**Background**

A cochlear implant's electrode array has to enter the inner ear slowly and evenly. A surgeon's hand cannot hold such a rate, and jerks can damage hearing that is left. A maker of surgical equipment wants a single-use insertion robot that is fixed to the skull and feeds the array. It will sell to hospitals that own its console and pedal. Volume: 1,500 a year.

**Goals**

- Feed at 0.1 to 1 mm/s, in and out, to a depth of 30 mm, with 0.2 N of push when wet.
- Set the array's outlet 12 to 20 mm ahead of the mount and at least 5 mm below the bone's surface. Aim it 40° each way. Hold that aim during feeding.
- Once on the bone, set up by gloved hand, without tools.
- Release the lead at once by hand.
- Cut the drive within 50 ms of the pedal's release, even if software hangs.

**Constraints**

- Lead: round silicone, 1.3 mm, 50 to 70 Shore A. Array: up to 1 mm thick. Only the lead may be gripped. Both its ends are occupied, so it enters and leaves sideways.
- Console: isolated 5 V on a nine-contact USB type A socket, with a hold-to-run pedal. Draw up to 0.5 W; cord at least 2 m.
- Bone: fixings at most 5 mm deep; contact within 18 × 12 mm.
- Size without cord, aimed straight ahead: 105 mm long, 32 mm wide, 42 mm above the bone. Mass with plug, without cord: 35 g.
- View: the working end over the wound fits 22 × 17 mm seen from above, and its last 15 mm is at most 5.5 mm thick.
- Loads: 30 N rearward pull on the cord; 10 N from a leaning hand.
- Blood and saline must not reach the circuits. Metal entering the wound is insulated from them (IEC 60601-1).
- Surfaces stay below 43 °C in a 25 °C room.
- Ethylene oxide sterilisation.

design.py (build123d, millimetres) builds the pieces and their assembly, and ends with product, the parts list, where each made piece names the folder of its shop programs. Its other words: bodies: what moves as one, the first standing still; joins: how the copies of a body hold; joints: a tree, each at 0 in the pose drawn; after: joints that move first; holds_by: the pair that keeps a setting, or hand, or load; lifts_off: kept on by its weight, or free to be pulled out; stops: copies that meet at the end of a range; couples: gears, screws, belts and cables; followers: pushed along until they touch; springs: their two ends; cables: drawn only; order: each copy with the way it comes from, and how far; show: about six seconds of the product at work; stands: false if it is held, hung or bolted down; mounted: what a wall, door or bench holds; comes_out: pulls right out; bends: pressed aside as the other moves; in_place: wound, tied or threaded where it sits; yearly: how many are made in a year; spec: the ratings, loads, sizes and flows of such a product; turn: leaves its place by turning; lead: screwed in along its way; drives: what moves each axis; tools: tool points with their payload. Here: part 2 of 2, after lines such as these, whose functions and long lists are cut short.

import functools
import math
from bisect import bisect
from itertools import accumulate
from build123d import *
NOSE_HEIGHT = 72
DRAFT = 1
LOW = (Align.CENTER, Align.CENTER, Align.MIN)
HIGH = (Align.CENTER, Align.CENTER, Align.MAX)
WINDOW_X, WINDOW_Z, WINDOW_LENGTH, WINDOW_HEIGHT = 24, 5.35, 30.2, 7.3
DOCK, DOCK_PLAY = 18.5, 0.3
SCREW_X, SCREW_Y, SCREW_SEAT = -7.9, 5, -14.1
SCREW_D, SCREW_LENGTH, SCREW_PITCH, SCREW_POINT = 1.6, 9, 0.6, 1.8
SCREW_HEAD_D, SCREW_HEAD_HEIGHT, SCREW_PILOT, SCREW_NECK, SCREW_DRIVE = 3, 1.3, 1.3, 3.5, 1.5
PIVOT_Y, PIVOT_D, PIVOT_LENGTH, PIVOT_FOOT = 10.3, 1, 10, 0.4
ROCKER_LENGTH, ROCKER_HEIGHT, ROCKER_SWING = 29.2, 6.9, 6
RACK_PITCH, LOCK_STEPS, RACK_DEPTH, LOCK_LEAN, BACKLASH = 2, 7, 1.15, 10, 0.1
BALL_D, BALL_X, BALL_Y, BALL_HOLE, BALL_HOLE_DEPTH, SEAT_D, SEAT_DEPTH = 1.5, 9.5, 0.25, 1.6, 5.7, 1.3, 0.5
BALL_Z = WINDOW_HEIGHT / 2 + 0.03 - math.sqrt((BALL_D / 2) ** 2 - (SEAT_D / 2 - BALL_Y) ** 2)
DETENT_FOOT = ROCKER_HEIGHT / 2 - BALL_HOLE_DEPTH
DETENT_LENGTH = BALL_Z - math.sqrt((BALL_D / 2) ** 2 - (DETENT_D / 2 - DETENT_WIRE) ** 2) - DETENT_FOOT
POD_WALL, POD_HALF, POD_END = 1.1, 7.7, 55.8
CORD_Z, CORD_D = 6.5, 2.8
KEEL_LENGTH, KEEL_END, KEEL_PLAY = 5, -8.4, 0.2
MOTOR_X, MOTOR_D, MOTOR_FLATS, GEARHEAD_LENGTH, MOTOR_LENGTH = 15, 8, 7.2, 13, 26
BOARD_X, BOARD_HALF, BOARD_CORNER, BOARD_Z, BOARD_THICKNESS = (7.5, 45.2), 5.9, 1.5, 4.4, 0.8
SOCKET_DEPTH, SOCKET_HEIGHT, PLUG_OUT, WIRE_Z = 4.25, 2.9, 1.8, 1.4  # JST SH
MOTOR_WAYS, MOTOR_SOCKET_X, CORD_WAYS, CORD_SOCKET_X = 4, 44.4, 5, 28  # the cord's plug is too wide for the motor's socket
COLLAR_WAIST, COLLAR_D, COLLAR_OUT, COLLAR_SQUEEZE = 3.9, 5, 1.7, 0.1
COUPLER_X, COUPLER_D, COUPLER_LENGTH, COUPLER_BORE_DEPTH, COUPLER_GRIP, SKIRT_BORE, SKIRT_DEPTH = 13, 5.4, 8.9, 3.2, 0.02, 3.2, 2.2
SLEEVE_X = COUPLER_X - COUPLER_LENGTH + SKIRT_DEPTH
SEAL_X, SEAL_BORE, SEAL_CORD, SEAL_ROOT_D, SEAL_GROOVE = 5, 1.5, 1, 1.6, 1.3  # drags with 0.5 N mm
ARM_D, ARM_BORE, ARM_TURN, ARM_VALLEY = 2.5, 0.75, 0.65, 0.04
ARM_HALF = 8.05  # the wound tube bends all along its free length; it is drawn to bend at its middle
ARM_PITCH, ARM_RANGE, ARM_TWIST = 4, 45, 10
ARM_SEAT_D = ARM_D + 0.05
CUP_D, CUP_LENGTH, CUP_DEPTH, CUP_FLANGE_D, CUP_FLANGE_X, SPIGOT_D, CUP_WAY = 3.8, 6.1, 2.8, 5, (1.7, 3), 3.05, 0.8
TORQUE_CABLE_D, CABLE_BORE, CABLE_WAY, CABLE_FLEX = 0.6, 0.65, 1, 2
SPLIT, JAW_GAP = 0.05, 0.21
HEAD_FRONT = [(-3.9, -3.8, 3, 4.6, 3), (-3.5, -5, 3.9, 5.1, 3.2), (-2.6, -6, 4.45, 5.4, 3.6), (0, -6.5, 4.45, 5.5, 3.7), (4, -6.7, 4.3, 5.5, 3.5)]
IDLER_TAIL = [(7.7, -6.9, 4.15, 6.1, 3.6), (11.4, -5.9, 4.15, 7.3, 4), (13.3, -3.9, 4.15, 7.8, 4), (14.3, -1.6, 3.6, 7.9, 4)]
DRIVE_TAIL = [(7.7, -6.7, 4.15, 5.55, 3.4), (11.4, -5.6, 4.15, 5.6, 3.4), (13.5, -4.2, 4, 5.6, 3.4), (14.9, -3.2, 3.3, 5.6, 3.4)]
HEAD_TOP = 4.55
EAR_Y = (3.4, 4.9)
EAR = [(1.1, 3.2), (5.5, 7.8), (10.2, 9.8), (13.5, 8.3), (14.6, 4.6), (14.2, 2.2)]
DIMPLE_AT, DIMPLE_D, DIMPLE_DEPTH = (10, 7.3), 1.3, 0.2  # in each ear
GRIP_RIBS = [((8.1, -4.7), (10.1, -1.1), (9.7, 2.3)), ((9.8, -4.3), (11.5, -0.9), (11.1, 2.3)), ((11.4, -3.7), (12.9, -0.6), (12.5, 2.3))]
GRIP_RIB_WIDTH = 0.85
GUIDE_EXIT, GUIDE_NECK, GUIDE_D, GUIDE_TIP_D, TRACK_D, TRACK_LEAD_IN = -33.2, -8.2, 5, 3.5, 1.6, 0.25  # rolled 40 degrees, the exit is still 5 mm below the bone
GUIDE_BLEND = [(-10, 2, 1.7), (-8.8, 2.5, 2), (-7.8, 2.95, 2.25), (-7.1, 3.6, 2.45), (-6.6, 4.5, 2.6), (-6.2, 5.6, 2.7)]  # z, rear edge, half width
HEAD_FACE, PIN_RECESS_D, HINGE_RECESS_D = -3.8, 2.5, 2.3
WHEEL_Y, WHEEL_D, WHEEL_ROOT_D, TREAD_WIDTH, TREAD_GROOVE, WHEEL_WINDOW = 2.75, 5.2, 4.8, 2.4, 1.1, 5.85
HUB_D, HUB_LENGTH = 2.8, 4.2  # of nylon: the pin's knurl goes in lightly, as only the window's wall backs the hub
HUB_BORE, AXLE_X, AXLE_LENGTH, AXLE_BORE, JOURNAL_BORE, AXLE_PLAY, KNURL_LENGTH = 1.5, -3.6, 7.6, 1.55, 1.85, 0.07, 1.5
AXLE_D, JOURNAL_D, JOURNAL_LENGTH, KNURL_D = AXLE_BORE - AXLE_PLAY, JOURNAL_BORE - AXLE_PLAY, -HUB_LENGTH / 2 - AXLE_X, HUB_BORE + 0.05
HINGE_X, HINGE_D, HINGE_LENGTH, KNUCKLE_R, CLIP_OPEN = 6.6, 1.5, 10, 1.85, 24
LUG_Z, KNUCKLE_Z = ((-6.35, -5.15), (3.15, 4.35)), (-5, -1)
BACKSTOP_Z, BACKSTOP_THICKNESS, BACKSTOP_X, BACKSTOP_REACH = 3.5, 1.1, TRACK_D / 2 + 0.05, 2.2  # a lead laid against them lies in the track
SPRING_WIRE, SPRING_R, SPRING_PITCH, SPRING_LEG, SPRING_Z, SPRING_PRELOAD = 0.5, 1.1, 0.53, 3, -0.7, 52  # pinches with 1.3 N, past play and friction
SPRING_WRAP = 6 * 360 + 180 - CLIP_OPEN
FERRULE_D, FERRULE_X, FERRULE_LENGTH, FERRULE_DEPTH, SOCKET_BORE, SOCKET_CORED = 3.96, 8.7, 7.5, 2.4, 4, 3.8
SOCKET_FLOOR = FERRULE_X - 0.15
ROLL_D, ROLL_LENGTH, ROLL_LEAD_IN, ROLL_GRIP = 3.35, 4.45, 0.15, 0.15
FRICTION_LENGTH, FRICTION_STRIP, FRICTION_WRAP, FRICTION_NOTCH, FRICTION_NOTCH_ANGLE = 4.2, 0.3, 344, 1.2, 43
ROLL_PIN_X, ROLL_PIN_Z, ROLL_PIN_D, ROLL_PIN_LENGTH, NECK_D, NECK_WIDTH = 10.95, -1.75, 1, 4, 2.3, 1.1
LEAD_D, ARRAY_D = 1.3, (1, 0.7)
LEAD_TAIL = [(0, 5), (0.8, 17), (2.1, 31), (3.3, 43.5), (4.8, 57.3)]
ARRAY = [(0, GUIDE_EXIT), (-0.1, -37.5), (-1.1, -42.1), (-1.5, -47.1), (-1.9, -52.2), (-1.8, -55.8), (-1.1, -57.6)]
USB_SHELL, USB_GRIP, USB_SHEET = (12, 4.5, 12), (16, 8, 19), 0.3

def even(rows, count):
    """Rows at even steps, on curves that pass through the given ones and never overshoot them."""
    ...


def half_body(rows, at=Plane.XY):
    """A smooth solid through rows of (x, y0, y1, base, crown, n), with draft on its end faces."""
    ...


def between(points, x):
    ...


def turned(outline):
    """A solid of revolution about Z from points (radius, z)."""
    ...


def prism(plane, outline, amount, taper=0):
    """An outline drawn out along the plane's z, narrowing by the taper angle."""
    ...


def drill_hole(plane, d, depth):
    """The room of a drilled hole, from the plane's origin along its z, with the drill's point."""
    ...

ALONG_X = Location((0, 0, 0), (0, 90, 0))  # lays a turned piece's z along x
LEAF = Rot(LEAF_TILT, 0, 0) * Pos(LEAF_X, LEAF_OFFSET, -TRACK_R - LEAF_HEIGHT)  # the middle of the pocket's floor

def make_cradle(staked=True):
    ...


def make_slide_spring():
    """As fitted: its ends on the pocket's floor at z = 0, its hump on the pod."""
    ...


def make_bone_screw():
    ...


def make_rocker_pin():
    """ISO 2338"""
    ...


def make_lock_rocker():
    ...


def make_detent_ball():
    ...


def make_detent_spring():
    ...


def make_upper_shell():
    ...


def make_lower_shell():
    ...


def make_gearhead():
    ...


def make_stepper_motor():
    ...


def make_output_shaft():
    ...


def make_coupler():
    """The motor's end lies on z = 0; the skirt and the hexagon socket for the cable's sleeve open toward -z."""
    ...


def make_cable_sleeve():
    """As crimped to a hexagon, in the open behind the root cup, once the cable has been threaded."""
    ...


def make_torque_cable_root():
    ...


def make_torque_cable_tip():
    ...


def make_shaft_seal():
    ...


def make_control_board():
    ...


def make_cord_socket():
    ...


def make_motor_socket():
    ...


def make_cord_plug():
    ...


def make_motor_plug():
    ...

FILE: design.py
def make_cord_collar():
    """Moulded on the cord: the shells squeeze its waist, and its inner flange takes a pull."""
    r, waist, bore, inner = COLLAR_D / 2, COLLAR_WAIST / 2 + COLLAR_SQUEEZE, CORD_D / 2, -POD_WALL - 0.15
    return turned([(bore, inner - 1.2), (r + 0.2, inner - 1.2), (r + 0.2, inner), (waist, inner), (waist, 0), (r, 0),
                   (r - 0.2, COLLAR_OUT - 0.4), (r - 0.6, COLLAR_OUT), (bore, COLLAR_OUT)])


def make_usb_shell():
    wide, high, long = USB_SHELL
    with BuildPart() as sleeve:
        with BuildSketch():
            RectangleRounded(wide, high, 0.5)
            RectangleRounded(wide - 2 * USB_SHEET, high - 2 * USB_SHEET, 0.2, mode=Mode.SUBTRACT)
        extrude(amount=long)
        with Locations((2.8, 0, long - 6.2), (-2.8, 0, long - 6.2)):
            Box(2.3, 2 * high, 2.3, mode=Mode.SUBTRACT)
    return sleeve.part


def make_usb_grip():
    wide, high, long = USB_GRIP
    with BuildPart() as grip:
        Box(wide, high, long, align=HIGH)
        fillet(grip.edges().filter_by(Axis.Z), 0.3 * high)
        fillet(grip.edges().group_by(Axis.Z)[0], 1)
        with Locations((0, 0, -long)):
            Cone(CORD_D / 2 + 0.5, CORD_D / 2 + 1.4, 9, align=HIGH)
        with Locations((0, -0.95, 0)):  # contact tongue
            Box(USB_SHELL[0] - 1, 1.9, USB_SHELL[2] - 0.3, align=LOW)
    return grip.part


# ---------------------------------------------------------------- arm

def gooseneck_half(length, ball):
    """Half of the gooseneck, from its middle at z = 0 up to its end. The halves nest like its turns, one with a ball and one with a cup."""
    r, core, bore, rim = ARM_D / 2, ARM_D / 2 - ARM_VALLEY, ARM_BORE / 2, 0.1
    turns = round(length / ARM_TURN)
    valleys = [Vector(math.sqrt(core ** 2 - rim ** 2), rim + (length - rim) * k / turns) for k in range(turns + 1)]
    pole = (bore, math.sqrt(core ** 2 - bore ** 2) * (-1 if ball else 1))
    with BuildPart() as half:
        with BuildSketch(Plane.XZ):
            with BuildLine():
                for a, b in zip(valleys, valleys[1:]):
                    ThreePointArc(a, (r, (a.Y + b.Y) / 2), b)
                Polyline(valleys[-1], (bore, length), pole)
                RadiusArc(pole, valleys[0], -core if ball else core)
            make_face()
        revolve(axis=Axis.Z)
    return half.part


def make_gooseneck_root():
    return gooseneck_half(ARM_HALF + CUP_DEPTH, ball=True)


def make_gooseneck_tip():
    return gooseneck_half(ARM_HALF + FERRULE_DEPTH, ball=False)


def seat_outline(mouth, depth, way, bore):
    """Bore for the gooseneck's end, then the way for the torque cable; from the mouth inward."""
    r, cone = ARM_SEAT_D / 2, 0.3 * (ARM_SEAT_D - bore)
    return [(r + 0.1, mouth), (r, mouth + way * 0.1), (r, mouth + way * depth), (bore / 2, mouth + way * (depth + cone))]


def groove_outline(r, root_d, middle, width):
    return [(r, middle - width / 2), (root_d / 2, middle - width / 2), (root_d / 2, middle + width / 2), (r, middle + width / 2)]


def make_root_cup():
    r, flange, spigot, (front, rear) = CUP_D / 2, CUP_FLANGE_D / 2, SPIGOT_D / 2, CUP_FLANGE_X
    return turned([*seat_outline(0, CUP_DEPTH, 1, CUP_WAY), (CUP_WAY / 2, CUP_LENGTH), (spigot - 0.2, CUP_LENGTH), (spigot, CUP_LENGTH - 0.2),
                   *groove_outline(spigot, SEAL_ROOT_D, SEAL_X, SEAL_GROOVE)[::-1], (spigot, rear), (flange, rear), (flange, front), (r, front), (r, 0.2), (r - 0.2, 0)])


def make_tip_ferrule():
    """Its spigot has a cone that opens the friction sleeve, and a groove for the cross pin."""
    r, spigot = FERRULE_D / 2, ROLL_D / 2
    return turned([*seat_outline(FERRULE_LENGTH, FERRULE_DEPTH, -1, CABLE_WAY), (CABLE_WAY / 2, ROLL_LEAD_IN), (CABLE_WAY / 2 + ROLL_LEAD_IN, 0),
                   (spigot - ROLL_LEAD_IN, 0), (spigot, 3 * ROLL_LEAD_IN), *groove_outline(spigot, NECK_D, ROLL_PIN_X - FERRULE_X, NECK_WIDTH),
                   (spigot, ROLL_LENGTH), (r - 0.15, ROLL_LENGTH), (r, ROLL_LENGTH + 0.15), (r, FERRULE_LENGTH - 0.15), (r - 0.15, FERRULE_LENGTH)])


def make_friction_sleeve():
    """As wound, about Z: the spigot opens it. Its slit faces +x, and both edges are notched for the cross pin."""
    bore, half = (ROLL_D - ROLL_GRIP) / 2, FRICTION_WRAP / 2
    with BuildPart() as sleeve:
        with BuildSketch(Plane.XZ.rotated((0, 0, 180 - half))):
            with Locations((bore + FRICTION_STRIP / 2, 0)):
                Rectangle(FRICTION_STRIP, FRICTION_LENGTH)
        revolve(axis=Axis.Z, revolution_arc=FRICTION_WRAP)
        notch = 180 - half + FRICTION_NOTCH_ANGLE
        with BuildSketch(Plane.XZ.rotated((0, 0, -notch))):
            with Locations((bore, 0)):
                Rectangle(bore, FRICTION_NOTCH)
        revolve(axis=Axis.Z, revolution_arc=2 * notch, mode=Mode.SUBTRACT)
    return sleeve.part


def make_roll_pin():
    """ISO 8750, as fitted: both its ends sit in the drive half."""
    with BuildPart() as pin:
        Cylinder(ROLL_PIN_D / 2 + 0.01, ROLL_PIN_LENGTH, align=LOW)
        chamfer(pin.edges().filter_by(GeomType.CIRCLE), ROLL_PIN_D / 10)
        Cylinder(0.3 * ROLL_PIN_D, ROLL_PIN_LENGTH, align=LOW, mode=Mode.SUBTRACT)
    return pin.part


# ---------------------------------------------------------------- head
# Both halves are drawn on the -y side; the drive half is then mirrored.

def guide():
    with BuildPart() as cone:
        with BuildSketch(Plane.YZ):
            with BuildLine():
                neck, tip = (GUIDE_D / 2, GUIDE_NECK), (GUIDE_TIP_D / 2, GUIDE_EXIT)
                flare = (GUIDE_D / 2 + 0.8, GUIDE_NECK + 2.6)
                Polyline(flare, (0, GUIDE_NECK + 4), (0, GUIDE_EXIT), tip, neck)
                TangentArc(neck, flare, tangent=Vector(neck) - Vector(tip))
            make_face()
        revolve(axis=Axis.Z)
    return cone.part


def guide_blend():
    """Runs the guide's back into the head's underside."""
    with BuildPart() as blend:
        for z, rear, half in GUIDE_BLEND:
            with BuildSketch(Plane.XY.offset(z)):
                with Locations(((rear - GUIDE_BLEND[0][1]) / 2, 0)):
                    Ellipse((rear + GUIDE_BLEND[0][1]) / 2, half)
        loft()
    return blend.part


def ear():
    with BuildPart() as plate:
        for y, inset in ((-0.4, 0), (EAR_Y[1], 0.2)):
            with BuildSketch(Plane.XZ.offset(y)):
                with BuildLine():
                    points = [Vector(p) + (Vector(9, 4) - Vector(p)).normalized() * inset for p in EAR]
                    Spline(*points)
                    Polyline(points[-1], (8, 1 + inset), points[0])
                make_face()
        loft(ruled=True)
        fillet(plate.faces().sort_by(Axis.Y)[0].edges().sort_by(SortBy.LENGTH)[-1], 0.5)
        with Locations(Plane.XZ.offset(EAR_Y[1] - DIMPLE_DEPTH) * Pos(*DIMPLE_AT)):
            Cone(DIMPLE_D / 2 - DIMPLE_DEPTH, DIMPLE_D / 2 + DIMPLE_DEPTH, 2 * DIMPLE_DEPTH, align=LOW, mode=Mode.SUBTRACT)
    return plate.part


@functools.cache
def head_outside(drive):
    """Body, ear, whole guide and finger ribs, with the wheel's window."""
    body = half_body([(x, z0, z1, -0.5, wide, n) for x, z0, z1, wide, n in even(HEAD_FRONT + (DRIVE_TAIL if drive else IDLER_TAIL), 26)], Plane.XZ)
    with BuildPart(mode=Mode.PRIVATE) as ribs:
        with BuildSketch(Plane.XZ.offset(3)):
            for points in GRIP_RIBS:
                with BuildLine(mode=Mode.PRIVATE) as rib:
                    ThreePointArc(*points)
                SlotArc(rib.line.edge(), GRIP_RIB_WIDTH)
        extrude(amount=6, taper=2 * DRAFT)
        add(Pos(0, -0.35, 0) * body, mode=Mode.INTERSECT)
    with BuildPart() as half:
        add([body, guide(), ear(), ribs.part])
        add(guide_blend())
        with BuildSketch(Plane.XZ.offset(-1)):
            RectangleRounded(HUB_LENGTH + 0.2, WHEEL_WINDOW, 0.4)
        extrude(amount=8, taper=-0.6 * DRAFT, mode=Mode.SUBTRACT)
    return half.part


def hinge_pocket(radius, z0, z1):
    """Room about the hinge, open to the inner face."""
    with BuildPart() as pocket:
        with BuildSketch(Plane.XY.offset(z0)):
            with Locations((HINGE_X, 1)):
                SlotCenterToCenter(2, 2 * radius, rotation=90)
        extrude(amount=z1 - z0)
    return pocket.part


def swung(x, y):
    """A point of the idler half, given about the hinge as it lies with the clip open."""
    p = Vector(x, y).rotate(Axis.Z, -CLIP_OPEN)
    return HINGE_X + p.X, p.Y


def jaw_face(x):
    """The y of a half's inner face ahead of the hinge."""
    return -between([(HEAD_FRONT[0][0], JAW_GAP), (HINGE_X, SPLIT)], x)


@functools.cache
def head_inside(drive):
    """All that the mould's core takes from a half: inner face, track, forceps notch and the room for hinge and spring."""
    clear, seat, top = KNUCKLE_R + 0.25, SPRING_R + SPRING_WIRE / 2, LUG_Z[1][0] - 0.15
    with BuildPart() as room:
        add(prism(Plane.XY.offset(-50), [(-40, -JAW_GAP), (HEAD_FRONT[0][0], -JAW_GAP), (HINGE_X, -SPLIT), (40, -SPLIT), (40, 30), (-40, 30)], 100))
        add(prism(Plane.YZ.offset(-40), [(1, HEAD_TOP - 0.03), (-EAR_Y[0], HEAD_TOP + 0.1), (-EAR_Y[0], 50), (1, 50)], 80))
        r = TRACK_D / 2
        add(Rot(0, 0, 90) * turned([(0, GUIDE_EXIT - 2), (r, GUIDE_EXIT - 2), (r, -3.9), (r + 0.3, -2.7), (r + 0.3, 2.7), (r + 0.1, 3.2), (r + 0.55, HEAD_TOP + 0.3), (0, HEAD_TOP + 0.3)]))
        mouth, face = r + TRACK_LEAD_IN, jaw_face(0)  # the track's edges are chamfered, and centre the lead as the clip shuts
        add(prism(Plane.XY.offset(GUIDE_EXIT - 2), [(mouth + 0.2, face + 0.2), (mouth - 0.5, face - 0.5), (0.5 - mouth, face - 0.5), (-mouth - 0.2, face + 0.2)], 2 - GUIDE_EXIT - 2.7))
        add(prism(Plane.XZ.offset(-0.5), [(-5, -5.9), (-0.3, -7.1), (-0.3, -8.9), (-5, -10.6)], 1.1, 5))
        if drive:
            add([hinge_pocket(clear, -9, KNUCKLE_Z[0]), hinge_pocket(clear, top, 6), hinge_pocket(seat + 0.2, KNUCKLE_Z[1], top)])
            with Locations((HINGE_X, 1, top)):  # spring leg
                Box(SPRING_LEG + 0.3, seat + 1, 0.8, align=(Align.MIN, Align.MAX, Align.MAX))
        else:
            add(hinge_pocket(clear, LUG_Z[0][1], LUG_Z[1][0]))
            heel = swung(4.3, SPLIT)  # meets the drive half when the clip is open
            add(prism(Plane.XY.offset(-9), [swung(0, SPLIT), heel, (heel[0] + 0.6, -EAR_Y[0] + 0.1), (20, -EAR_Y[0] + 0.1), (20, 1), (HINGE_X, 1)], 14))
            add(prism(Plane.XY.offset(SPRING_Z - 0.5), [swung(0, -seat), swung(SPRING_LEG + 0.3, -seat), (swung(SPRING_LEG + 0.3, -seat)[0], 0), (HINGE_X, 0)], 1))
            front, floor = BACKSTOP_X - 0.15, -BACKSTOP_REACH - 0.35
            for low, high in ((2.5, HEAD_TOP + 0.3), (-BACKSTOP_Z - BACKSTOP_THICKNESS / 2 - 0.15, -2.5)):  # room for the backstops
                add(prism(Plane.XY.offset(low), [(front, 1), (front, floor), (2.8, floor), (3.7, 0), (3.7, 1)], high - low))
            with BuildPart(mode=Mode.PRIVATE) as hollow:  # cores out the finger pad
                add(prism(Plane.XZ, [(8.9, -4.3), (10.8, -3.7), (13, -1.2), (13, 2.6), (11.4, 2.6), (11.4, -1.3), (8.9, -1.9)], 7, DRAFT))
                split(bisect_by=Plane((8.9, -4.3, 0), z_dir=(0.36, 1, 0)), keep=Keep.TOP)
            add(hollow.part)
    return room.part


def head_knuckles(drive):
    """What stands out of a half's inner face: hinge eyes, and the backstops that keep the lead out of the hinge."""
    with BuildPart() as eyes:
        for z0, z1 in [KNUCKLE_Z] if drive else LUG_Z:
            with BuildSketch(Plane.XY.offset(z0)):
                with Locations((HINGE_X, 0)):
                    Circle(KNUCKLE_R)
                    Rectangle(2 * KNUCKLE_R, 0.9, align=(Align.CENTER, Align.MAX))
            extrude(amount=z1 - z0)
        for z in (BACKSTOP_Z, -BACKSTOP_Z) if drive else ():
            tip = HINGE_X - math.sqrt((HINGE_X - BACKSTOP_X) ** 2 - BACKSTOP_REACH ** 2)
            outline = [(BACKSTOP_X, 0), (BACKSTOP_X, -1.2), (3.5, -1.2), (3.5, jaw_face(3.5)), (2.7, BACKSTOP_REACH), (tip, BACKSTOP_REACH)]
            add(prism(Plane.XY.offset(z - BACKSTOP_THICKNESS / 2), outline, BACKSTOP_THICKNESS))
    return eyes.part


def roll_socket(bore=SOCKET_BORE, reach=3):
    """Bore for the arm's ferrule and the way on to the wheel's pin, about the origin along X."""
    r, floor, mouth, lead_in = bore / 2, SOCKET_FLOOR, DRIVE_TAIL[-1][0], SOCKET_BORE / 2 + 0.2
    return ALONG_X * turned([(0, AXLE_X + AXLE_LENGTH), (CABLE_WAY / 2, AXLE_X + AXLE_LENGTH), (CABLE_WAY / 2 + 0.04, floor - 0.3 * (SOCKET_CORED - CABLE_WAY)), (r, floor),
                             (r, mouth - 0.5 - 1.25 * (SOCKET_BORE - bore)), (lead_in, mouth), (lead_in, mouth + reach), (0, mouth + reach)])


def head_half(drive):
    with BuildPart() as half:
        add(head_outside(drive))
        add(head_inside(drive), mode=Mode.SUBTRACT)
        add(head_knuckles(drive))
        if drive:
            add(Pos(0, -WHEEL_Y, 0) * roll_socket(), mode=Mode.SUBTRACT)
            add(drill_hole(Plane((ROLL_PIN_X, 0, ROLL_PIN_Z), z_dir=(0, -1, 0)), ROLL_PIN_D, WHEEL_Y + ROLL_PIN_LENGTH / 2), mode=Mode.SUBTRACT)
        with Locations(Pos(HEAD_FACE, -WHEEL_Y, 0) * ALONG_X):  # recess and front bearing of the wheel's pin
            r, recess = JOURNAL_BORE / 2, PIN_RECESS_D / 2
            add(turned([(0, -1), (recess, -1), (recess, 0), (r, recess - r), (r, 2), (0, 2)]), mode=Mode.SUBTRACT)
        add(drill_hole(Plane((AXLE_X, -WHEEL_Y, 0), z_dir=(1, 0, 0)), AXLE_BORE, AXLE_LENGTH), mode=Mode.SUBTRACT)
        with Locations((HINGE_X, 0, 0)):  # the pin's grooves grip the drive half; the idler half runs on its ends
            Cylinder(HINGE_D / 2 + (0 if drive else 0.05), 16, mode=Mode.SUBTRACT)
            if not drive:
                with Locations((0, 0, LUG_Z[1][1] - HINGE_RECESS_D / 2)):
                    Cone(0, HINGE_RECESS_D / 2 + 0.4, HINGE_RECESS_D / 2 + 0.4, align=LOW, mode=Mode.SUBTRACT)
        if drive:
            mirror(about=Plane.XZ, mode=Mode.REPLACE)
    return half.part


def make_drive_half():
    return head_half(True)


def make_idler_half():
    return head_half(False)


def make_hinge_pin():
    """ISO 8743: the raised edges of three rolled grooves grip a drilled hole of the pin's own size."""
    with BuildPart() as pin:
        Cylinder(HINGE_D / 2, HINGE_LENGTH, align=LOW)
        chamfer(pin.edges().filter_by(GeomType.CIRCLE), HINGE_D / 10)
        with BuildSketch(Plane.XY.offset(HINGE_LENGTH / 4)):
            with PolarLocations(HINGE_D / 2 - 0.1, 3):
                Circle(0.125)
            with PolarLocations(HINGE_D / 2, 3):
                Rectangle(0.2, 0.06, mode=Mode.SUBTRACT)
        extrude(amount=HINGE_LENGTH / 2)
    return pin.part


def spring_coil():
    """The torsion spring's coil about Z, from the idler's leg up to the drive half's."""
    return Rot(0, 0, -90 - CLIP_OPEN) * Helix(SPRING_PITCH, SPRING_PITCH * SPRING_WRAP / 360, SPRING_R, lefthand=True, mode=Mode.PRIVATE)


def spring_tips():
    coil = spring_coil()
    flat = [Vector(t.X, t.Y, 0).normalized() for t in (coil % 0, coil % 1)]
    return coil @ 0 - flat[0] * SPRING_LEG, coil @ 1 + flat[1] * SPRING_LEG


def make_clip_spring():
    coil, tips = spring_coil(), spring_tips()
    with BuildPart() as spring:
        with BuildSketch(Plane(coil @ 0, z_dir=coil % 0)):
            Circle(SPRING_WIRE / 2)
        sweep(path=coil, is_frenet=True)
        for root, tip in zip((coil @ 0, coil @ 1), tips):
            end = spring.faces().filter_by(GeomType.PLANE).sort_by_distance(root)[0]
            extrude(end, amount=SPRING_LEG, dir=tip - root)
    return spring.part


def make_wheel_pin():
    """Hollow and stepped: its knurl bites into the hub, and its shoulder stops there. The drive wheel's pin has the torque cable
    laser-welded into its front end beforehand, on the bench."""
    r, journal, knurl, end = AXLE_D / 2, JOURNAL_D / 2, KNURL_D / 2, JOURNAL_LENGTH + KNURL_LENGTH
    return turned([(CABLE_BORE / 2, 0), (journal - 0.1, 0), (journal, 0.1), (journal, JOURNAL_LENGTH), (knurl, JOURNAL_LENGTH), (knurl, end), (r, end + 0.1),
                   (r, AXLE_LENGTH - 0.2), (r - 0.1, AXLE_LENGTH), (CABLE_BORE / 2, AXLE_LENGTH)])


def make_wheel_hub():
    r, bore, end = HUB_D / 2, HUB_BORE / 2, HUB_LENGTH / 2
    half = [(bore, end - 0.06), (bore + 0.06, end), (r - 0.15, end), (r, end - 0.15)]
    return turned(half + [(x, -z) for x, z in half[::-1]])


def make_wheel_tread():
    r, half, groove = WHEEL_D / 2, TREAD_WIDTH / 2, TREAD_GROOVE / 2
    with BuildPart() as tread:
        with BuildSketch(Plane.XZ):
            with BuildLine():
                Polyline((r, groove), (r, half - 0.1), (r - 0.1, half), (HUB_D / 2, half), (HUB_D / 2, -half), (r - 0.1, -half), (r, 0.1 - half), (r, -groove))
                ThreePointArc((r, -groove), (WHEEL_ROOT_D / 2, 0), (r, groove))
            make_face()
        revolve(axis=Axis.Z)
    return tread.part


def make_electrode_lead():
    with BuildPart() as lead:
        with BuildLine(Plane.XZ) as tail:
            Spline(*LEAD_TAIL, tangents=[(0, 1), (0.12, 1)])
        with BuildSketch(Plane.XY.offset(LEAD_TAIL[0][1])):
            Circle(LEAD_D / 2)
        sweep(path=tail.line)
        add(turned([(0, LEAD_TAIL[0][1]), (LEAD_D / 2, LEAD_TAIL[0][1]), (LEAD_D / 2, ARRAY[0][1] + 1.5), (ARRAY_D[0] / 2, ARRAY[0][1]), (0, ARRAY[0][1])]))
        with BuildLine(Plane.XZ) as curl:
            Spline(*ARRAY, tangents=[(0, -1), (0.5, -1)])
        path = curl.line.edge()
        add(Solid.make_loft([Wire.make_circle((ARRAY_D[0] + (ARRAY_D[1] - ARRAY_D[0]) * k / 14) / 2, Plane(path @ (k / 14), x_dir=(0, 1, 0), z_dir=path % (k / 14))) for k in range(15)]))
    return lead.part


# ---------------------------------------------------------------- places

POD = Pos(0, 0, NOSE_HEIGHT)
ROCKERS = [POD * Location((WINDOW_X, side * PIVOT_Y, WINDOW_Z), (90 - 90 * side, 0, 0)) for side in (-1, 1)]
MOTOR = POD * Pos(MOTOR_X, 0, 0) * ALONG_X
COUPLER = POD * Pos(COUPLER_X, 0, 0) * ALONG_X
MOTOR_SOCKET = POD * Pos(MOTOR_SOCKET_X, 0, BOARD_Z + BOARD_THICKNESS)
CORD_SOCKET = POD * Location((CORD_SOCKET_X + WIRE_Z, 0, BOARD_Z + BOARD_THICKNESS + SOCKET_DEPTH), (0, -90, 0))
BEND = POD * Location((-ARM_HALF, 0, 0), (0, ARM_PITCH, 0))
HEAD = BEND * Pos(-ARM_HALF - FERRULE_X - FERRULE_LENGTH, -WHEEL_Y, 0)
WHEELS = [HEAD * Pos(0, y, 0) for y in (WHEEL_Y, -WHEEL_Y)]
SPRING = HEAD * Pos(HINGE_X, 0, SPRING_Z)
USB = Location((30, 0, USB_GRIP[1] / 2), (90, -90, 0))


def at(place, *point):
    return list((place * Pos(*point)).position)


def way(place, *direction):
    return list((place * Pos(*direction)).position - place.position)


if __name__ == "__main__":
    assembly = Compound(children=[
        POD * make_cradle(),  # Cradle-1
        *[POD * Pos(SCREW_X, y, SCREW_SEAT + SCREW_DRIVE) * make_bone_screw() for y in (-SCREW_Y, SCREW_Y)],  # Bone screw
        *[place * make_lock_rocker() for place in ROCKERS],  # Lock rocker
        *[place * Pos(BALL_X, BALL_Y, DETENT_FOOT) * make_detent_spring() for place in ROCKERS],  # Detent spring
        *[place * Pos(BALL_X, BALL_Y, BALL_Z) * make_detent_ball() for place in ROCKERS],  # Detent ball
        POD * LEAF * make_slide_spring(),  # Slide spring-1
        *[POD * Pos(WINDOW_X, y, PIVOT_FOOT) * make_rocker_pin() for y in (-PIVOT_Y, PIVOT_Y)],  # Rocker pin
        POD * make_lower_shell(),  # Lower shell-1
        POD * make_upper_shell(),  # Upper shell-1
        MOTOR * make_stepper_motor(),  # Stepper motor-1
        MOTOR * make_gearhead(),  # Gearhead-1
        MOTOR * make_output_shaft(),  # Output shaft-1
        COUPLER * make_coupler(),  # Coupler-1
        POD * Pos(SLEEVE_X, 0, 0) * ALONG_X * make_cable_sleeve(),  # Cable sleeve-1
        POD * Pos(CABLE_FLEX - ARM_HALF, 0, 0) * ALONG_X * make_torque_cable_root(),  # Torque cable root-1
        WHEELS[0] * Pos(AXLE_X, 0, 0) * ALONG_X * make_torque_cable_tip(),  # Torque cable tip-1
        POD * Pos(SEAL_X, 0, 0) * ALONG_X * make_shaft_seal(),  # Shaft seal-1
        POD * Pos(0, 0, BOARD_Z) * make_control_board(),  # Control board-1
        CORD_SOCKET * make_cord_socket(),  # Cord socket-1
        MOTOR_SOCKET * make_motor_socket(),  # Motor socket-1
        CORD_SOCKET * make_cord_plug(),  # Cord plug-1
        MOTOR_SOCKET * make_motor_plug(),  # Motor plug-1
        POD * Pos(POD_END, 0, CORD_Z) * ALONG_X * make_cord_collar(),  # Cord collar-1
        USB * make_usb_grip(),  # USB plug grip-1
        USB * make_usb_shell(),  # USB plug shell-1
        POD * ALONG_X * make_root_cup(),  # Root cup-1
        POD * Pos(-ARM_HALF, 0, 0) * ALONG_X * make_gooseneck_root(),  # Gooseneck root-1
        BEND * Rot(0, -90, 0) * make_gooseneck_tip(),  # Gooseneck tip-1
        WHEELS[0] * Pos(FERRULE_X, 0, 0) * ALONG_X * make_tip_ferrule(),  # Tip ferrule-1
        WHEELS[0] * Pos(ROLL_PIN_X, 0, 0) * ALONG_X * make_friction_sleeve(),  # Friction sleeve-1
        WHEELS[0] * Location((ROLL_PIN_X, ROLL_PIN_LENGTH / 2, ROLL_PIN_Z), (90, 0, 0)) * make_roll_pin(),  # Roll pin-1
        HEAD * make_drive_half(),  # Drive half-1
        HEAD * make_idler_half(),  # Idler half-1
        HEAD * Pos(HINGE_X, 0, (LUG_Z[0][0] + LUG_Z[1][1] - HINGE_LENGTH) / 2) * make_hinge_pin(),  # Hinge pin-1
        SPRING * make_clip_spring(),  # Clip spring-1
        *[place * Pos(AXLE_X, 0, 0) * ALONG_X * make_wheel_pin() for place in WHEELS],  # Wheel pin
        *[place * ALONG_X * make_wheel_hub() for place in WHEELS],  # Wheel hub
        *[place * ALONG_X * make_wheel_tread() for place in WHEELS],  # Wheel tread
        HEAD * make_electrode_lead(),  # Electrode lead-1
    ])


def made(name, material, finish, **more):
    return {name: {"folder": name.lower().replace(" ", "_"), "material": material, "finish": finish, **more}}


def bought(name, what, material, finish, **more):
    return {name: {"bought": what, "material": material, "finish": finish, **more}}


def feed(degrees):
    """The wheels carry the lead along by friction, at the root of their grooves."""
    return {"feed": degrees, "idler": -degrees, "insertion": math.radians(degrees) * WHEEL_ROOT_D / 2}


# Gearmotor and gooseneck are bought to order; their sizes and ratings are estimates
GEARMOTOR = "stepper gear motor 8 mm, 5 V 0.12 A a phase, 20 steps, planetary gearbox 256:1"
USB_CORD = "USB cord 2.8 mm x 2.5 m, five cores and shield, nine-contact type A plug, moulded collar, 5 V 1 A"
GOOSENECK = "miniature gooseneck 2.5 x 21.3 on an annealed stainless liner 1.05 x 0.15, holds 0.03 N m in bending and 0.05 in twist"
TORQUE_CABLE = "torque cable 0.6 x 45, three layers of stainless wire wound against each other, for both ways, PTFE-coated between its ends, 0.015 N m"
GREY, WHITE, SILICONE = "#8d9195 plastic", "#ecebe7 plastic", "#ecebe7 rubber"
UP, BACK, FRONT = [0, 0, 1], [1, 0, 0], [-1, 0, 0]
HEAD_X, HEAD_Y, HEAD_Z = way(HEAD, 1, 0, 0), way(HEAD, 0, 1, 0), way(HEAD, 0, 0, 1)
HEAD_FRONTWARD, HEAD_INWARD = way(HEAD, -1, 0, 0), way(HEAD, 0, -1, 0)
UNLOCKED = {"near lock": ROCKER_SWING, "far lock": ROCKER_SWING}
LOCKS = [("near", 1, ROCKERS[0]), ("far", 2, ROCKERS[1])]
CORES = [(2, "red"), (1, "green"), (0, "white"), (-1, "black"), (-2, "orange")]  # the last is the pedal's; the shield ends on the USB plug's shell
PHASES = [(-1.5, "red"), (-0.5, "blue"), (0.5, "yellow"), (1.5, "black")]
DOWN, WIRE_X = [0, 0, -1], MOTOR_SOCKET_X + PLUG_OUT

product = {
    "name": "Skull-mounted insertion robot for cochlear electrode arrays",
    "yearly": 1500,
    "pieces": {
        **made("Cradle", "PC-ABS", GREY, set=True),
        **made("Lock rocker", "PC-ABS", GREY),
        **made("Lower shell", "PC-ABS", WHITE),
        **made("Upper shell", "PC-ABS", WHITE),
        **made("Drive half", "PC", "clear"),
        **made("Idler half", "PC", "clear"),
        **made("Wheel tread", "silicone", SILICONE),
        **made("Wheel hub", "PA6", WHITE),
        **made("Wheel pin", "stainless steel 304", "stainless steel"),
        **made("Coupler", "acetal (POM)", WHITE),
        **made("Root cup", "stainless steel 303", "stainless steel"),
        **made("Tip ferrule", "stainless steel 303", "stainless steel"),
        **made("Slide spring", "stainless spring steel 301", "stainless steel", flexible=True),
        **made("Friction sleeve", "stainless spring steel 301", "stainless steel", flexible=True),
        **made("Detent spring", "stainless steel 304", "stainless steel"),
        **made("Clip spring", "stainless spring steel 301", "stainless steel"),
        **made("Control board", "FR4", "green"),
        **bought("Bone screw", "captive self-drilling cranial bone screw 1.6 x 9, cross recess", "titanium grade 2", "#4a5fb0 anodised",
                 threads=[{"male": True, "d": SCREW_D, "pitch": -SCREW_PITCH, "from": [0, 0, -SCREW_NECK], "to": [0, 0, SCREW_POINT - SCREW_LENGTH]}]),
        **bought("Rocker pin", "ISO2338 1x10", "stainless steel 304", "stainless steel"),
        **bought("Hinge pin", "grooved pin ISO 8743 1.5 x 10, centre grooved", "stainless steel 303", "stainless steel"),
        **bought("Roll pin", "coiled spring pin ISO 8750 1 x 4", "stainless steel 304", "stainless steel"),
        **bought("Detent ball", "BALL 1.5", "stainless steel 420", "stainless steel"),
        **bought("Shaft seal", "ORING 1.5x1", "silicone", SILICONE),  # 50 Shore A, greased
        **bought("Torque cable root", TORQUE_CABLE, "stainless steel 304", "stainless steel", flexible=True),
        **bought("Torque cable tip", TORQUE_CABLE, "stainless steel 304", "stainless steel", flexible=True),
        **bought("Cable sleeve", "crimp sleeve 1.6 x 2.4 for 0.6 mm cable", "stainless steel 304", "stainless steel"),
        **bought("Stepper motor", GEARMOTOR, "steel", "zinc steel", grams=2.9),
        **bought("Gearhead", GEARMOTOR, "steel", "brass", grams=2.8),
        **bought("Output shaft", GEARMOTOR, "steel", "steel", grams=0.2),
        **bought("Gooseneck root", GOOSENECK, "stainless steel 304", "stainless steel", grams=0.3),
        **bought("Gooseneck tip", GOOSENECK, "stainless steel 304", "stainless steel", grams=0.3),
        **bought("Cord socket", "JST SH socket BM05B-SRSS-TB, 5 ways, 1 A", "PA6", "#e6dfc8 plastic", grams=0.07),
        **bought("Motor socket", "JST SH socket SM04B-SRSS-TB, 4 ways, 1 A", "PA6", "#e6dfc8 plastic", grams=0.07),
        **bought("Cord plug", "JST SH plug SHR-05V-S, 5 ways, 1 A", "PA6", "white plastic", grams=0.05),
        **bought("Motor plug", "JST SH plug SHR-04V-S, 4 ways, 1 A", "PA6", "white plastic", grams=0.05),
        **bought("Cord collar", "strain relief collar, sold moulded on the 2.8 mm cord", "TPE", WHITE, grams=0.05),
        **bought("USB plug grip", USB_CORD, "PVC", WHITE, grams=4.5),
        **bought("USB plug shell", USB_CORD, "stainless steel 304", "nickel", grams=0.9),

        **bought("Electrode lead", "cochlear implant lead 1.3 mm with its electrode array", "silicone", SILICONE, prop=True),
    },
    "bodies": {
        "cradle": ["Cradle-1"],
        **{f"{side} rocker": [f"Lock rocker-{k}", f"Detent spring-{k}"] for side, k, _ in LOCKS},
        **{f"{side} ball": [f"Detent ball-{k}"] for side, k, _ in LOCKS},
        "pod": ["Lower shell-1", "Upper shell-1", "Stepper motor-1", "Gearhead-1", "Control board-1", "Cord socket-1", "Motor socket-1",
                "Cord plug-1", "Motor plug-1", "Cord collar-1", "Root cup-1", "Shaft seal-1", "Gooseneck root-1"],
        "motor output": ["Output shaft-1", "Coupler-1", "Cable sleeve-1", "Torque cable root-1"],
        "arm tip": ["Gooseneck tip-1", "Tip ferrule-1"],
        "head": ["Drive half-1", "Friction sleeve-1", "Roll pin-1", "Hinge pin-1", "Clip spring-1"],
        "jaw": ["Idler half-1"],
        "drive wheel": ["Wheel pin-1", "Wheel hub-1", "Wheel tread-1", "Torque cable tip-1"],
        "idler wheel": ["Wheel pin-2", "Wheel hub-2", "Wheel tread-2"],
        "lead": ["Electrode lead-1"],
    },
    "joins": [
        ["Rocker pin-1", "Cradle-1", "glue"], ["Rocker pin-2", "Cradle-1", "glue"],  # bonded at both ends, they tie each lip to its sill
        ["Cradle-1", "Slide spring-1", "stake"],
        ["Upper shell-1", "Lower shell-1", "glue"],  # one bead all round, on rim and lips, seals the pod
        ["Gearhead-1", "Lower shell-1", "glue"],
        ["Coupler-1", "Output shaft-1", "press"], ["Cable sleeve-1", "Coupler-1", "press"],
        ["Cable sleeve-1", "Torque cable root-1", "crimp"], ["Torque cable tip-1", "Wheel pin-1", "weld"],
        ["Cord socket-1", "Control board-1", "solder"], ["Motor socket-1", "Control board-1", "solder"],
        ["Cord plug-1", "Cord socket-1", "press"], ["Motor plug-1", "Motor socket-1", "press"],  # mated plugs, held by their friction locks
        ["Root cup-1", "Lower shell-1", "glue"], ["Root cup-1", "Upper shell-1", "glue"],
        ["Gooseneck root-1", "Root cup-1", "glue"], ["Gooseneck tip-1", "Tip ferrule-1", "glue"],
        ["Friction sleeve-1", "Drive half-1", "glue"],  # on a mandrel, and cured before the ferrule goes in
        ["Roll pin-1", "Drive half-1", "press"], ["Hinge pin-1", "Drive half-1", "press"],
        *[[f"Wheel pin-{k}", f"Wheel hub-{k}", "press"] for k in (1, 2)],
        *[[f"Wheel tread-{k}", f"Wheel hub-{k}", "overmould"] for k in (1, 2)],
    ],
    "joints": [
        *[{"name": f"{side} lock", "type": "hinge", "on": "cradle", "moves": f"{side} rocker", "at": at(place, 0, 0, 0), "axis": way(place, 0, 0, 1),
           "range": [0, ROCKER_SWING], "holds_by": [f"Detent ball-{k}", "Cradle-1"]} for side, k, place in LOCKS],
        *[{"name": f"{side} detent", "type": "slide", "on": f"{side} rocker", "moves": f"{side} ball", "at": at(place, BALL_X, BALL_Y, BALL_Z),
           "axis": way(place, 0, 0, 1), "range": [-0.3, 0.1]} for side, _, place in LOCKS],
        # It locks at every step of its 14 mm of working travel. The rest lies behind the slide spring's catch,
        # and leads out of lips and grooves: only there does the pod lift off
        {"name": "pod slide", "type": "slide", "on": "cradle", "moves": "pod", "at": at(POD, WINDOW_X, 0, 0), "axis": BACK,
         "range": [-KEEL_PLAY, DOCK], "after": UNLOCKED, "lifts_off": True, "holds_by": ["Lock rocker-1", "Upper shell-1"]},
        # The gooseneck is one tube that bends and twists all along
        {"name": "arm bend", "type": "ball", "on": "pod", "moves": "arm tip", "at": at(BEND, 0, 0, 0), "axis": HEAD_FRONTWARD,
         "range": {"tilt": [-ARM_RANGE, ARM_RANGE], "lean": [-ARM_RANGE, ARM_RANGE], "turn": [-ARM_TWIST, ARM_TWIST]},
         "holds_by": ["Gooseneck root-1", "Gooseneck tip-1"]},
        # The head rolls about the drive wheel's own axis, which moves a gripped lead by 0.04 mm a degree:
        # it is aimed before the array enters the cochlea, and depth is counted from there
        {"name": "head roll", "type": "hinge", "on": "arm tip", "moves": "head", "at": at(WHEELS[0], ROLL_PIN_X, 0, 0), "axis": HEAD_X,
         "holds_by": ["Friction sleeve-1", "Tip ferrule-1"]},
        {"name": "clip", "type": "hinge", "on": "head", "moves": "jaw", "at": at(HEAD, HINGE_X, 0, 0), "axis": HEAD_Z, "range": [0, CLIP_OPEN]},
        {"name": "feed", "type": "hinge", "on": "head", "moves": "drive wheel", "at": at(WHEELS[0], 0, 0, 0), "axis": HEAD_X},
        {"name": "motor", "type": "hinge", "on": "pod", "moves": "motor output", "at": at(MOTOR, 0, 0, 0), "axis": BACK},
        {"name": "idler", "type": "hinge", "on": "jaw", "moves": "idler wheel", "at": at(WHEELS[1], 0, 0, 0), "axis": HEAD_X},
        # The drive wheel feeds the lead by friction, and the lead turns the idler; it comes out sideways when the clip opens.
        {"name": "insertion", "type": "slide", "on": "head", "moves": "lead", "at": at(HEAD, 0, 0, 0), "axis": way(HEAD, 0, 0, -1),
         "range": [-24, 7], "comes_out": True},
    ],
    "stops": [
        *[{"joint": f"{side} lock", "at": end, "between": [f"Lock rocker-{k}", "Cradle-1"]} for side, k, _ in LOCKS for end in (0, ROCKER_SWING)],
        *[{"joint": "pod slide", "at": end, "between": ["Lower shell-1", "Cradle-1"]} for end in (-KEEL_PLAY, DOCK)],
        {"joint": "clip", "at": CLIP_OPEN, "between": ["Idler half-1", "Drive half-1"]},
    ],
    "couples": [{"follows": "motor", "drive": "feed", "ratio": 1, "cable": True}],
    "followers": [{"joint": f"{side} detent", "between": [f"Detent ball-{k}", "Cradle-1"], "toward": 1} for side, k, _ in LOCKS],
    "springs": [{"copy": "Clip spring-1", "from": ["head", at(SPRING, *spring_tips()[1])], "to": ["jaw", at(SPRING, *spring_tips()[0])]},
                *[{"copy": f"Detent spring-{k}", "from": [f"{side} rocker", at(place, BALL_X, BALL_Y, DETENT_FOOT)],
                   "to": [f"{side} ball", at(place, BALL_X, BALL_Y, DETENT_FOOT + DETENT_LENGTH)]} for side, k, place in LOCKS]],
    "bends": [["Slide spring-1", "Lower shell-1"], ["Electrode lead-1", "Drive half-1"], ["Electrode lead-1", "Idler half-1"]],
    "drives": [{"joint": "feed", "by": ["Stepper motor-1", "Output shaft-1"], "rated": 0.005, "peak": 0.01, "speed": 24, "with": "head roll"}],
    "tools": [{"on": "Drive half-1", "at": at(HEAD, 0, 0, GUIDE_EXIT), "payload_kg": 0.02}],
    # Supply: 5 V, 0.5 A from the console's isolated USB port, by the cord's red and black cores to J1, fuse F1 and regulator U3 (3.3 V, 30 mA).
    # Motor rail: 5 V, 0.12 A from F1 through the switch Q1 to the bridge U2.
    # The white and green cores carry USB data past the surge clamp U4 to the controller U1.
    # Feed motor: two phases, from the bridge U2 by J2 and four wires, chopped at 0.06 A so that the shut pod stays cool (0.3 W).
    # It has no brake or encoder: the steps are counted, 340 a second for 1 mm/s.
    # Stop: while a hold-to-run pedal is down, its contact puts the port's 5 V on the orange core, by a spare contact of the plug; the console
    # wires this through its isolation, past its software. That core alone drives Q2 and so Q1, and no pin of U1 touches it: with the pedal up
    # or the core broken, the motor rail is dead within 20 ms. As a second channel the console stops U1 by USB, and U1 puts the bridge to sleep.
    "cables": [
        # The cord is 2.5 m long and is drawn short
        {"d": CORD_D, "finish": "#ecebe7 rubber", "through": [
            ["pod", at(POD, POD_END - 2.5, 0, CORD_Z), BACK], ["pod", at(POD, POD_END + 6, 0, CORD_Z), BACK],
            ["cradle", at(POD, 85, -9, 5.6), [0.8, -0.6, -0.1]], ["cradle", at(POD, 111, -33, -1.7), [0.65, -0.68, -0.33]],
            ["cradle", at(POD, 128, -48, -38), [0, 0.1, -1]], ["cradle", [106, -22, CORD_D / 2 + 0.2], [-0.8, 0.6, 0]],
            ["cradle", at(USB, 0, 0, -USB_GRIP[2] - 9), way(USB, 0, 0, 1)]]},
        # Both sockets are on top of the board, and both leads are long enough to be plugged in once it lies on its pegs
        *[{"d": 0.5, "finish": f"{colour} plastic", "through": [
            ["pod", at(POD, POD_END - 2.5, 0.5 * y, CORD_Z), FRONT], ["pod", at(POD, WIRE_X, y, 8.9), FRONT], ["pod", at(POD, 39, y, 8.9), FRONT],
            ["pod", at(POD, CORD_SOCKET_X + 2.2, y, 13.4), FRONT], ["pod", at(CORD_SOCKET, PLUG_OUT, y, WIRE_Z), DOWN]]} for y, colour in CORES],
        *[{"d": 0.5, "finish": f"{colour} plastic", "through": [
            ["pod", at(MOTOR_SOCKET, PLUG_OUT, y, WIRE_Z), BACK], ["pod", at(POD, WIRE_X + 3.4, y, 2.9), DOWN],
            ["pod", at(POD, WIRE_X, y, -0.8), FRONT], ["pod", at(POD, MOTOR_X + MOTOR_LENGTH + 0.6, y, -0.8), FRONT]]} for y, colour in PHASES],
        # The torque cable is one length: this is the part of it that bends with the gooseneck, between its root and its tip
        {"d": TORQUE_CABLE_D, "finish": "stainless steel", "through": [
            ["motor output", at(POD, CABLE_FLEX - ARM_HALF, 0, 0), FRONT], ["drive wheel", at(BEND, -CABLE_FLEX, 0, 0), HEAD_FRONTWARD]]},
    ],
    "order": [
        {"put": ["Cradle-1"]},
        {"put": ["Slide spring-1"], "from": UP, "travel": 22},
        {"put": ["Bone screw-1", "Bone screw-2"], "from": UP, "travel": 14},
        {"group": "drive unit", "steps": [
            {"put": ["Lower shell-1"]},
            {"group": "drive train", "steps": [
                {"put": ["Gooseneck root-1", "Gooseneck tip-1"]},
                {"put": ["Root cup-1"], "from": BACK, "travel": 8},
                {"put": ["Tip ferrule-1"], "from": HEAD_FRONTWARD, "travel": 8},
                {"group": "drive side", "steps": [{"put": ["Drive half-1"]}, {"put": ["Friction sleeve-1"], "from": HEAD_X, "travel": 8}]},
                {"put": ["@drive side"], "from": HEAD_FRONTWARD, "travel": 10},
                {"put": ["Roll pin-1"], "from": HEAD_INWARD, "travel": 8},
                {"group": "drive wheel", "steps": [{"put": ["Wheel hub-1"]}, {"put": ["Wheel tread-1"], "from": HEAD_X, "travel": 5}]},
                {"put": ["@drive wheel"], "from": HEAD_Y, "travel": 8},
                {"group": "drive shaft", "steps": [{"put": ["Torque cable root-1", "Torque cable tip-1"]}, {"put": ["Wheel pin-1"], "from": HEAD_FRONTWARD, "travel": 10}]},
                {"put": ["@drive shaft"], "from": HEAD_FRONTWARD, "travel": 48},
                {"put": ["Cable sleeve-1"], "from": BACK, "travel": 4},
                {"put": ["Shaft seal-1"], "from": BACK, "travel": 6},
                {"put": ["Clip spring-1"], "from": HEAD_INWARD, "travel": 6},
                {"group": "idler side", "steps": [
                    {"put": ["Idler half-1"]},
                    {"group": "idler wheel", "steps": [{"put": ["Wheel hub-2"]}, {"put": ["Wheel tread-2"], "from": HEAD_X, "travel": 5}]},
                    {"put": ["@idler wheel"], "from": HEAD_INWARD, "travel": 8},
                    {"put": ["Wheel pin-2"], "from": HEAD_FRONTWARD, "travel": 10}]},
                {"put": ["@idler side"], "from": HEAD_INWARD, "travel": 10},
                {"put": ["Hinge pin-1"], "from": HEAD_Z, "travel": 17},
                {"group": "gearmotor", "steps": [
                    {"put": ["Stepper motor-1", "Gearhead-1", "Output shaft-1"]},
                    {"put": ["Coupler-1"], "from": FRONT, "travel": 8}]},
                {"put": ["@gearmotor"], "from": BACK, "travel": 8}]},
            {"put": ["@drive train"], "from": UP, "travel": 16},
            {"group": "board", "steps": [{"put": ["Control board-1"]}, {"put": ["Cord socket-1", "Motor socket-1"], "from": UP, "travel": 5}]},
            {"put": ["@board"], "from": UP, "travel": 12},
            {"put": ["Motor plug-1"], "path": [[3.5, 0, 0], [0, 0, 5]]},
            {"put": ["Cord plug-1", "Cord collar-1"], "from": UP, "travel": 8},
            {"put": ["Upper shell-1"], "from": UP, "travel": 20}]},
        {"put": ["@drive unit"], "path": [[DOCK, 0, 0], [0, 0, 45]]},
        *[step for side, k, place in LOCKS for step in (
            {"group": f"{side} rocker", "steps": [{"put": [f"Lock rocker-{k}"]}, {"put": [f"Detent spring-{k}"], "from": way(place, 0, 0, 1), "travel": 8},
                                                  {"put": [f"Detent ball-{k}"], "from": way(place, 0, 0, 1), "travel": 4}]},
            {"put": [f"@{side} rocker"], "path": [way(place, 0, 0, -0.13), way(place, 0, 8, 0)]})],
        {"put": ["Rocker pin-1", "Rocker pin-2"], "from": UP, "travel": 20},
        {"put": ["USB plug grip-1", "USB plug shell-1"], "from": UP, "travel": 10},
        {"put": ["Electrode lead-1"], "in_place": "threaded"},
    ],
    "show": [
        {"move": UNLOCKED, "seconds": 0.3},
        {"move": {"pod slide": 5 * RACK_PITCH, **feed(-560)}, "seconds": 1},
        {"move": {"near lock": 0, "far lock": 0}, "seconds": 0.3},
        {"move": {"clip": CLIP_OPEN}, "seconds": 0.4},
        {"move": {"arm bend.tilt": 15, "arm bend.lean": 15, "head roll": -25}, "seconds": 1},
        {"move": {"clip": 0}, "seconds": 0.4},
        {"move": feed(160), "seconds": 3, "steady": True},
    ],
    "stands": False,
    "mounted": ["Bone screw-1", "Bone screw-2"],
    "spec": {"grams": 30, "volts": 5, "watts": 0.5,
             "loads": [{"joint": "pod slide", "newtons": 30}, {"on": "Upper shell-1", "newtons": 10, "way": [0, 0, -1]},
                       {"on": "Upper shell-1", "newtons": 30, "way": BACK, "at": at(POD, POD_END, 0, CORD_Z + COLLAR_WAIST / 2)}]},
}
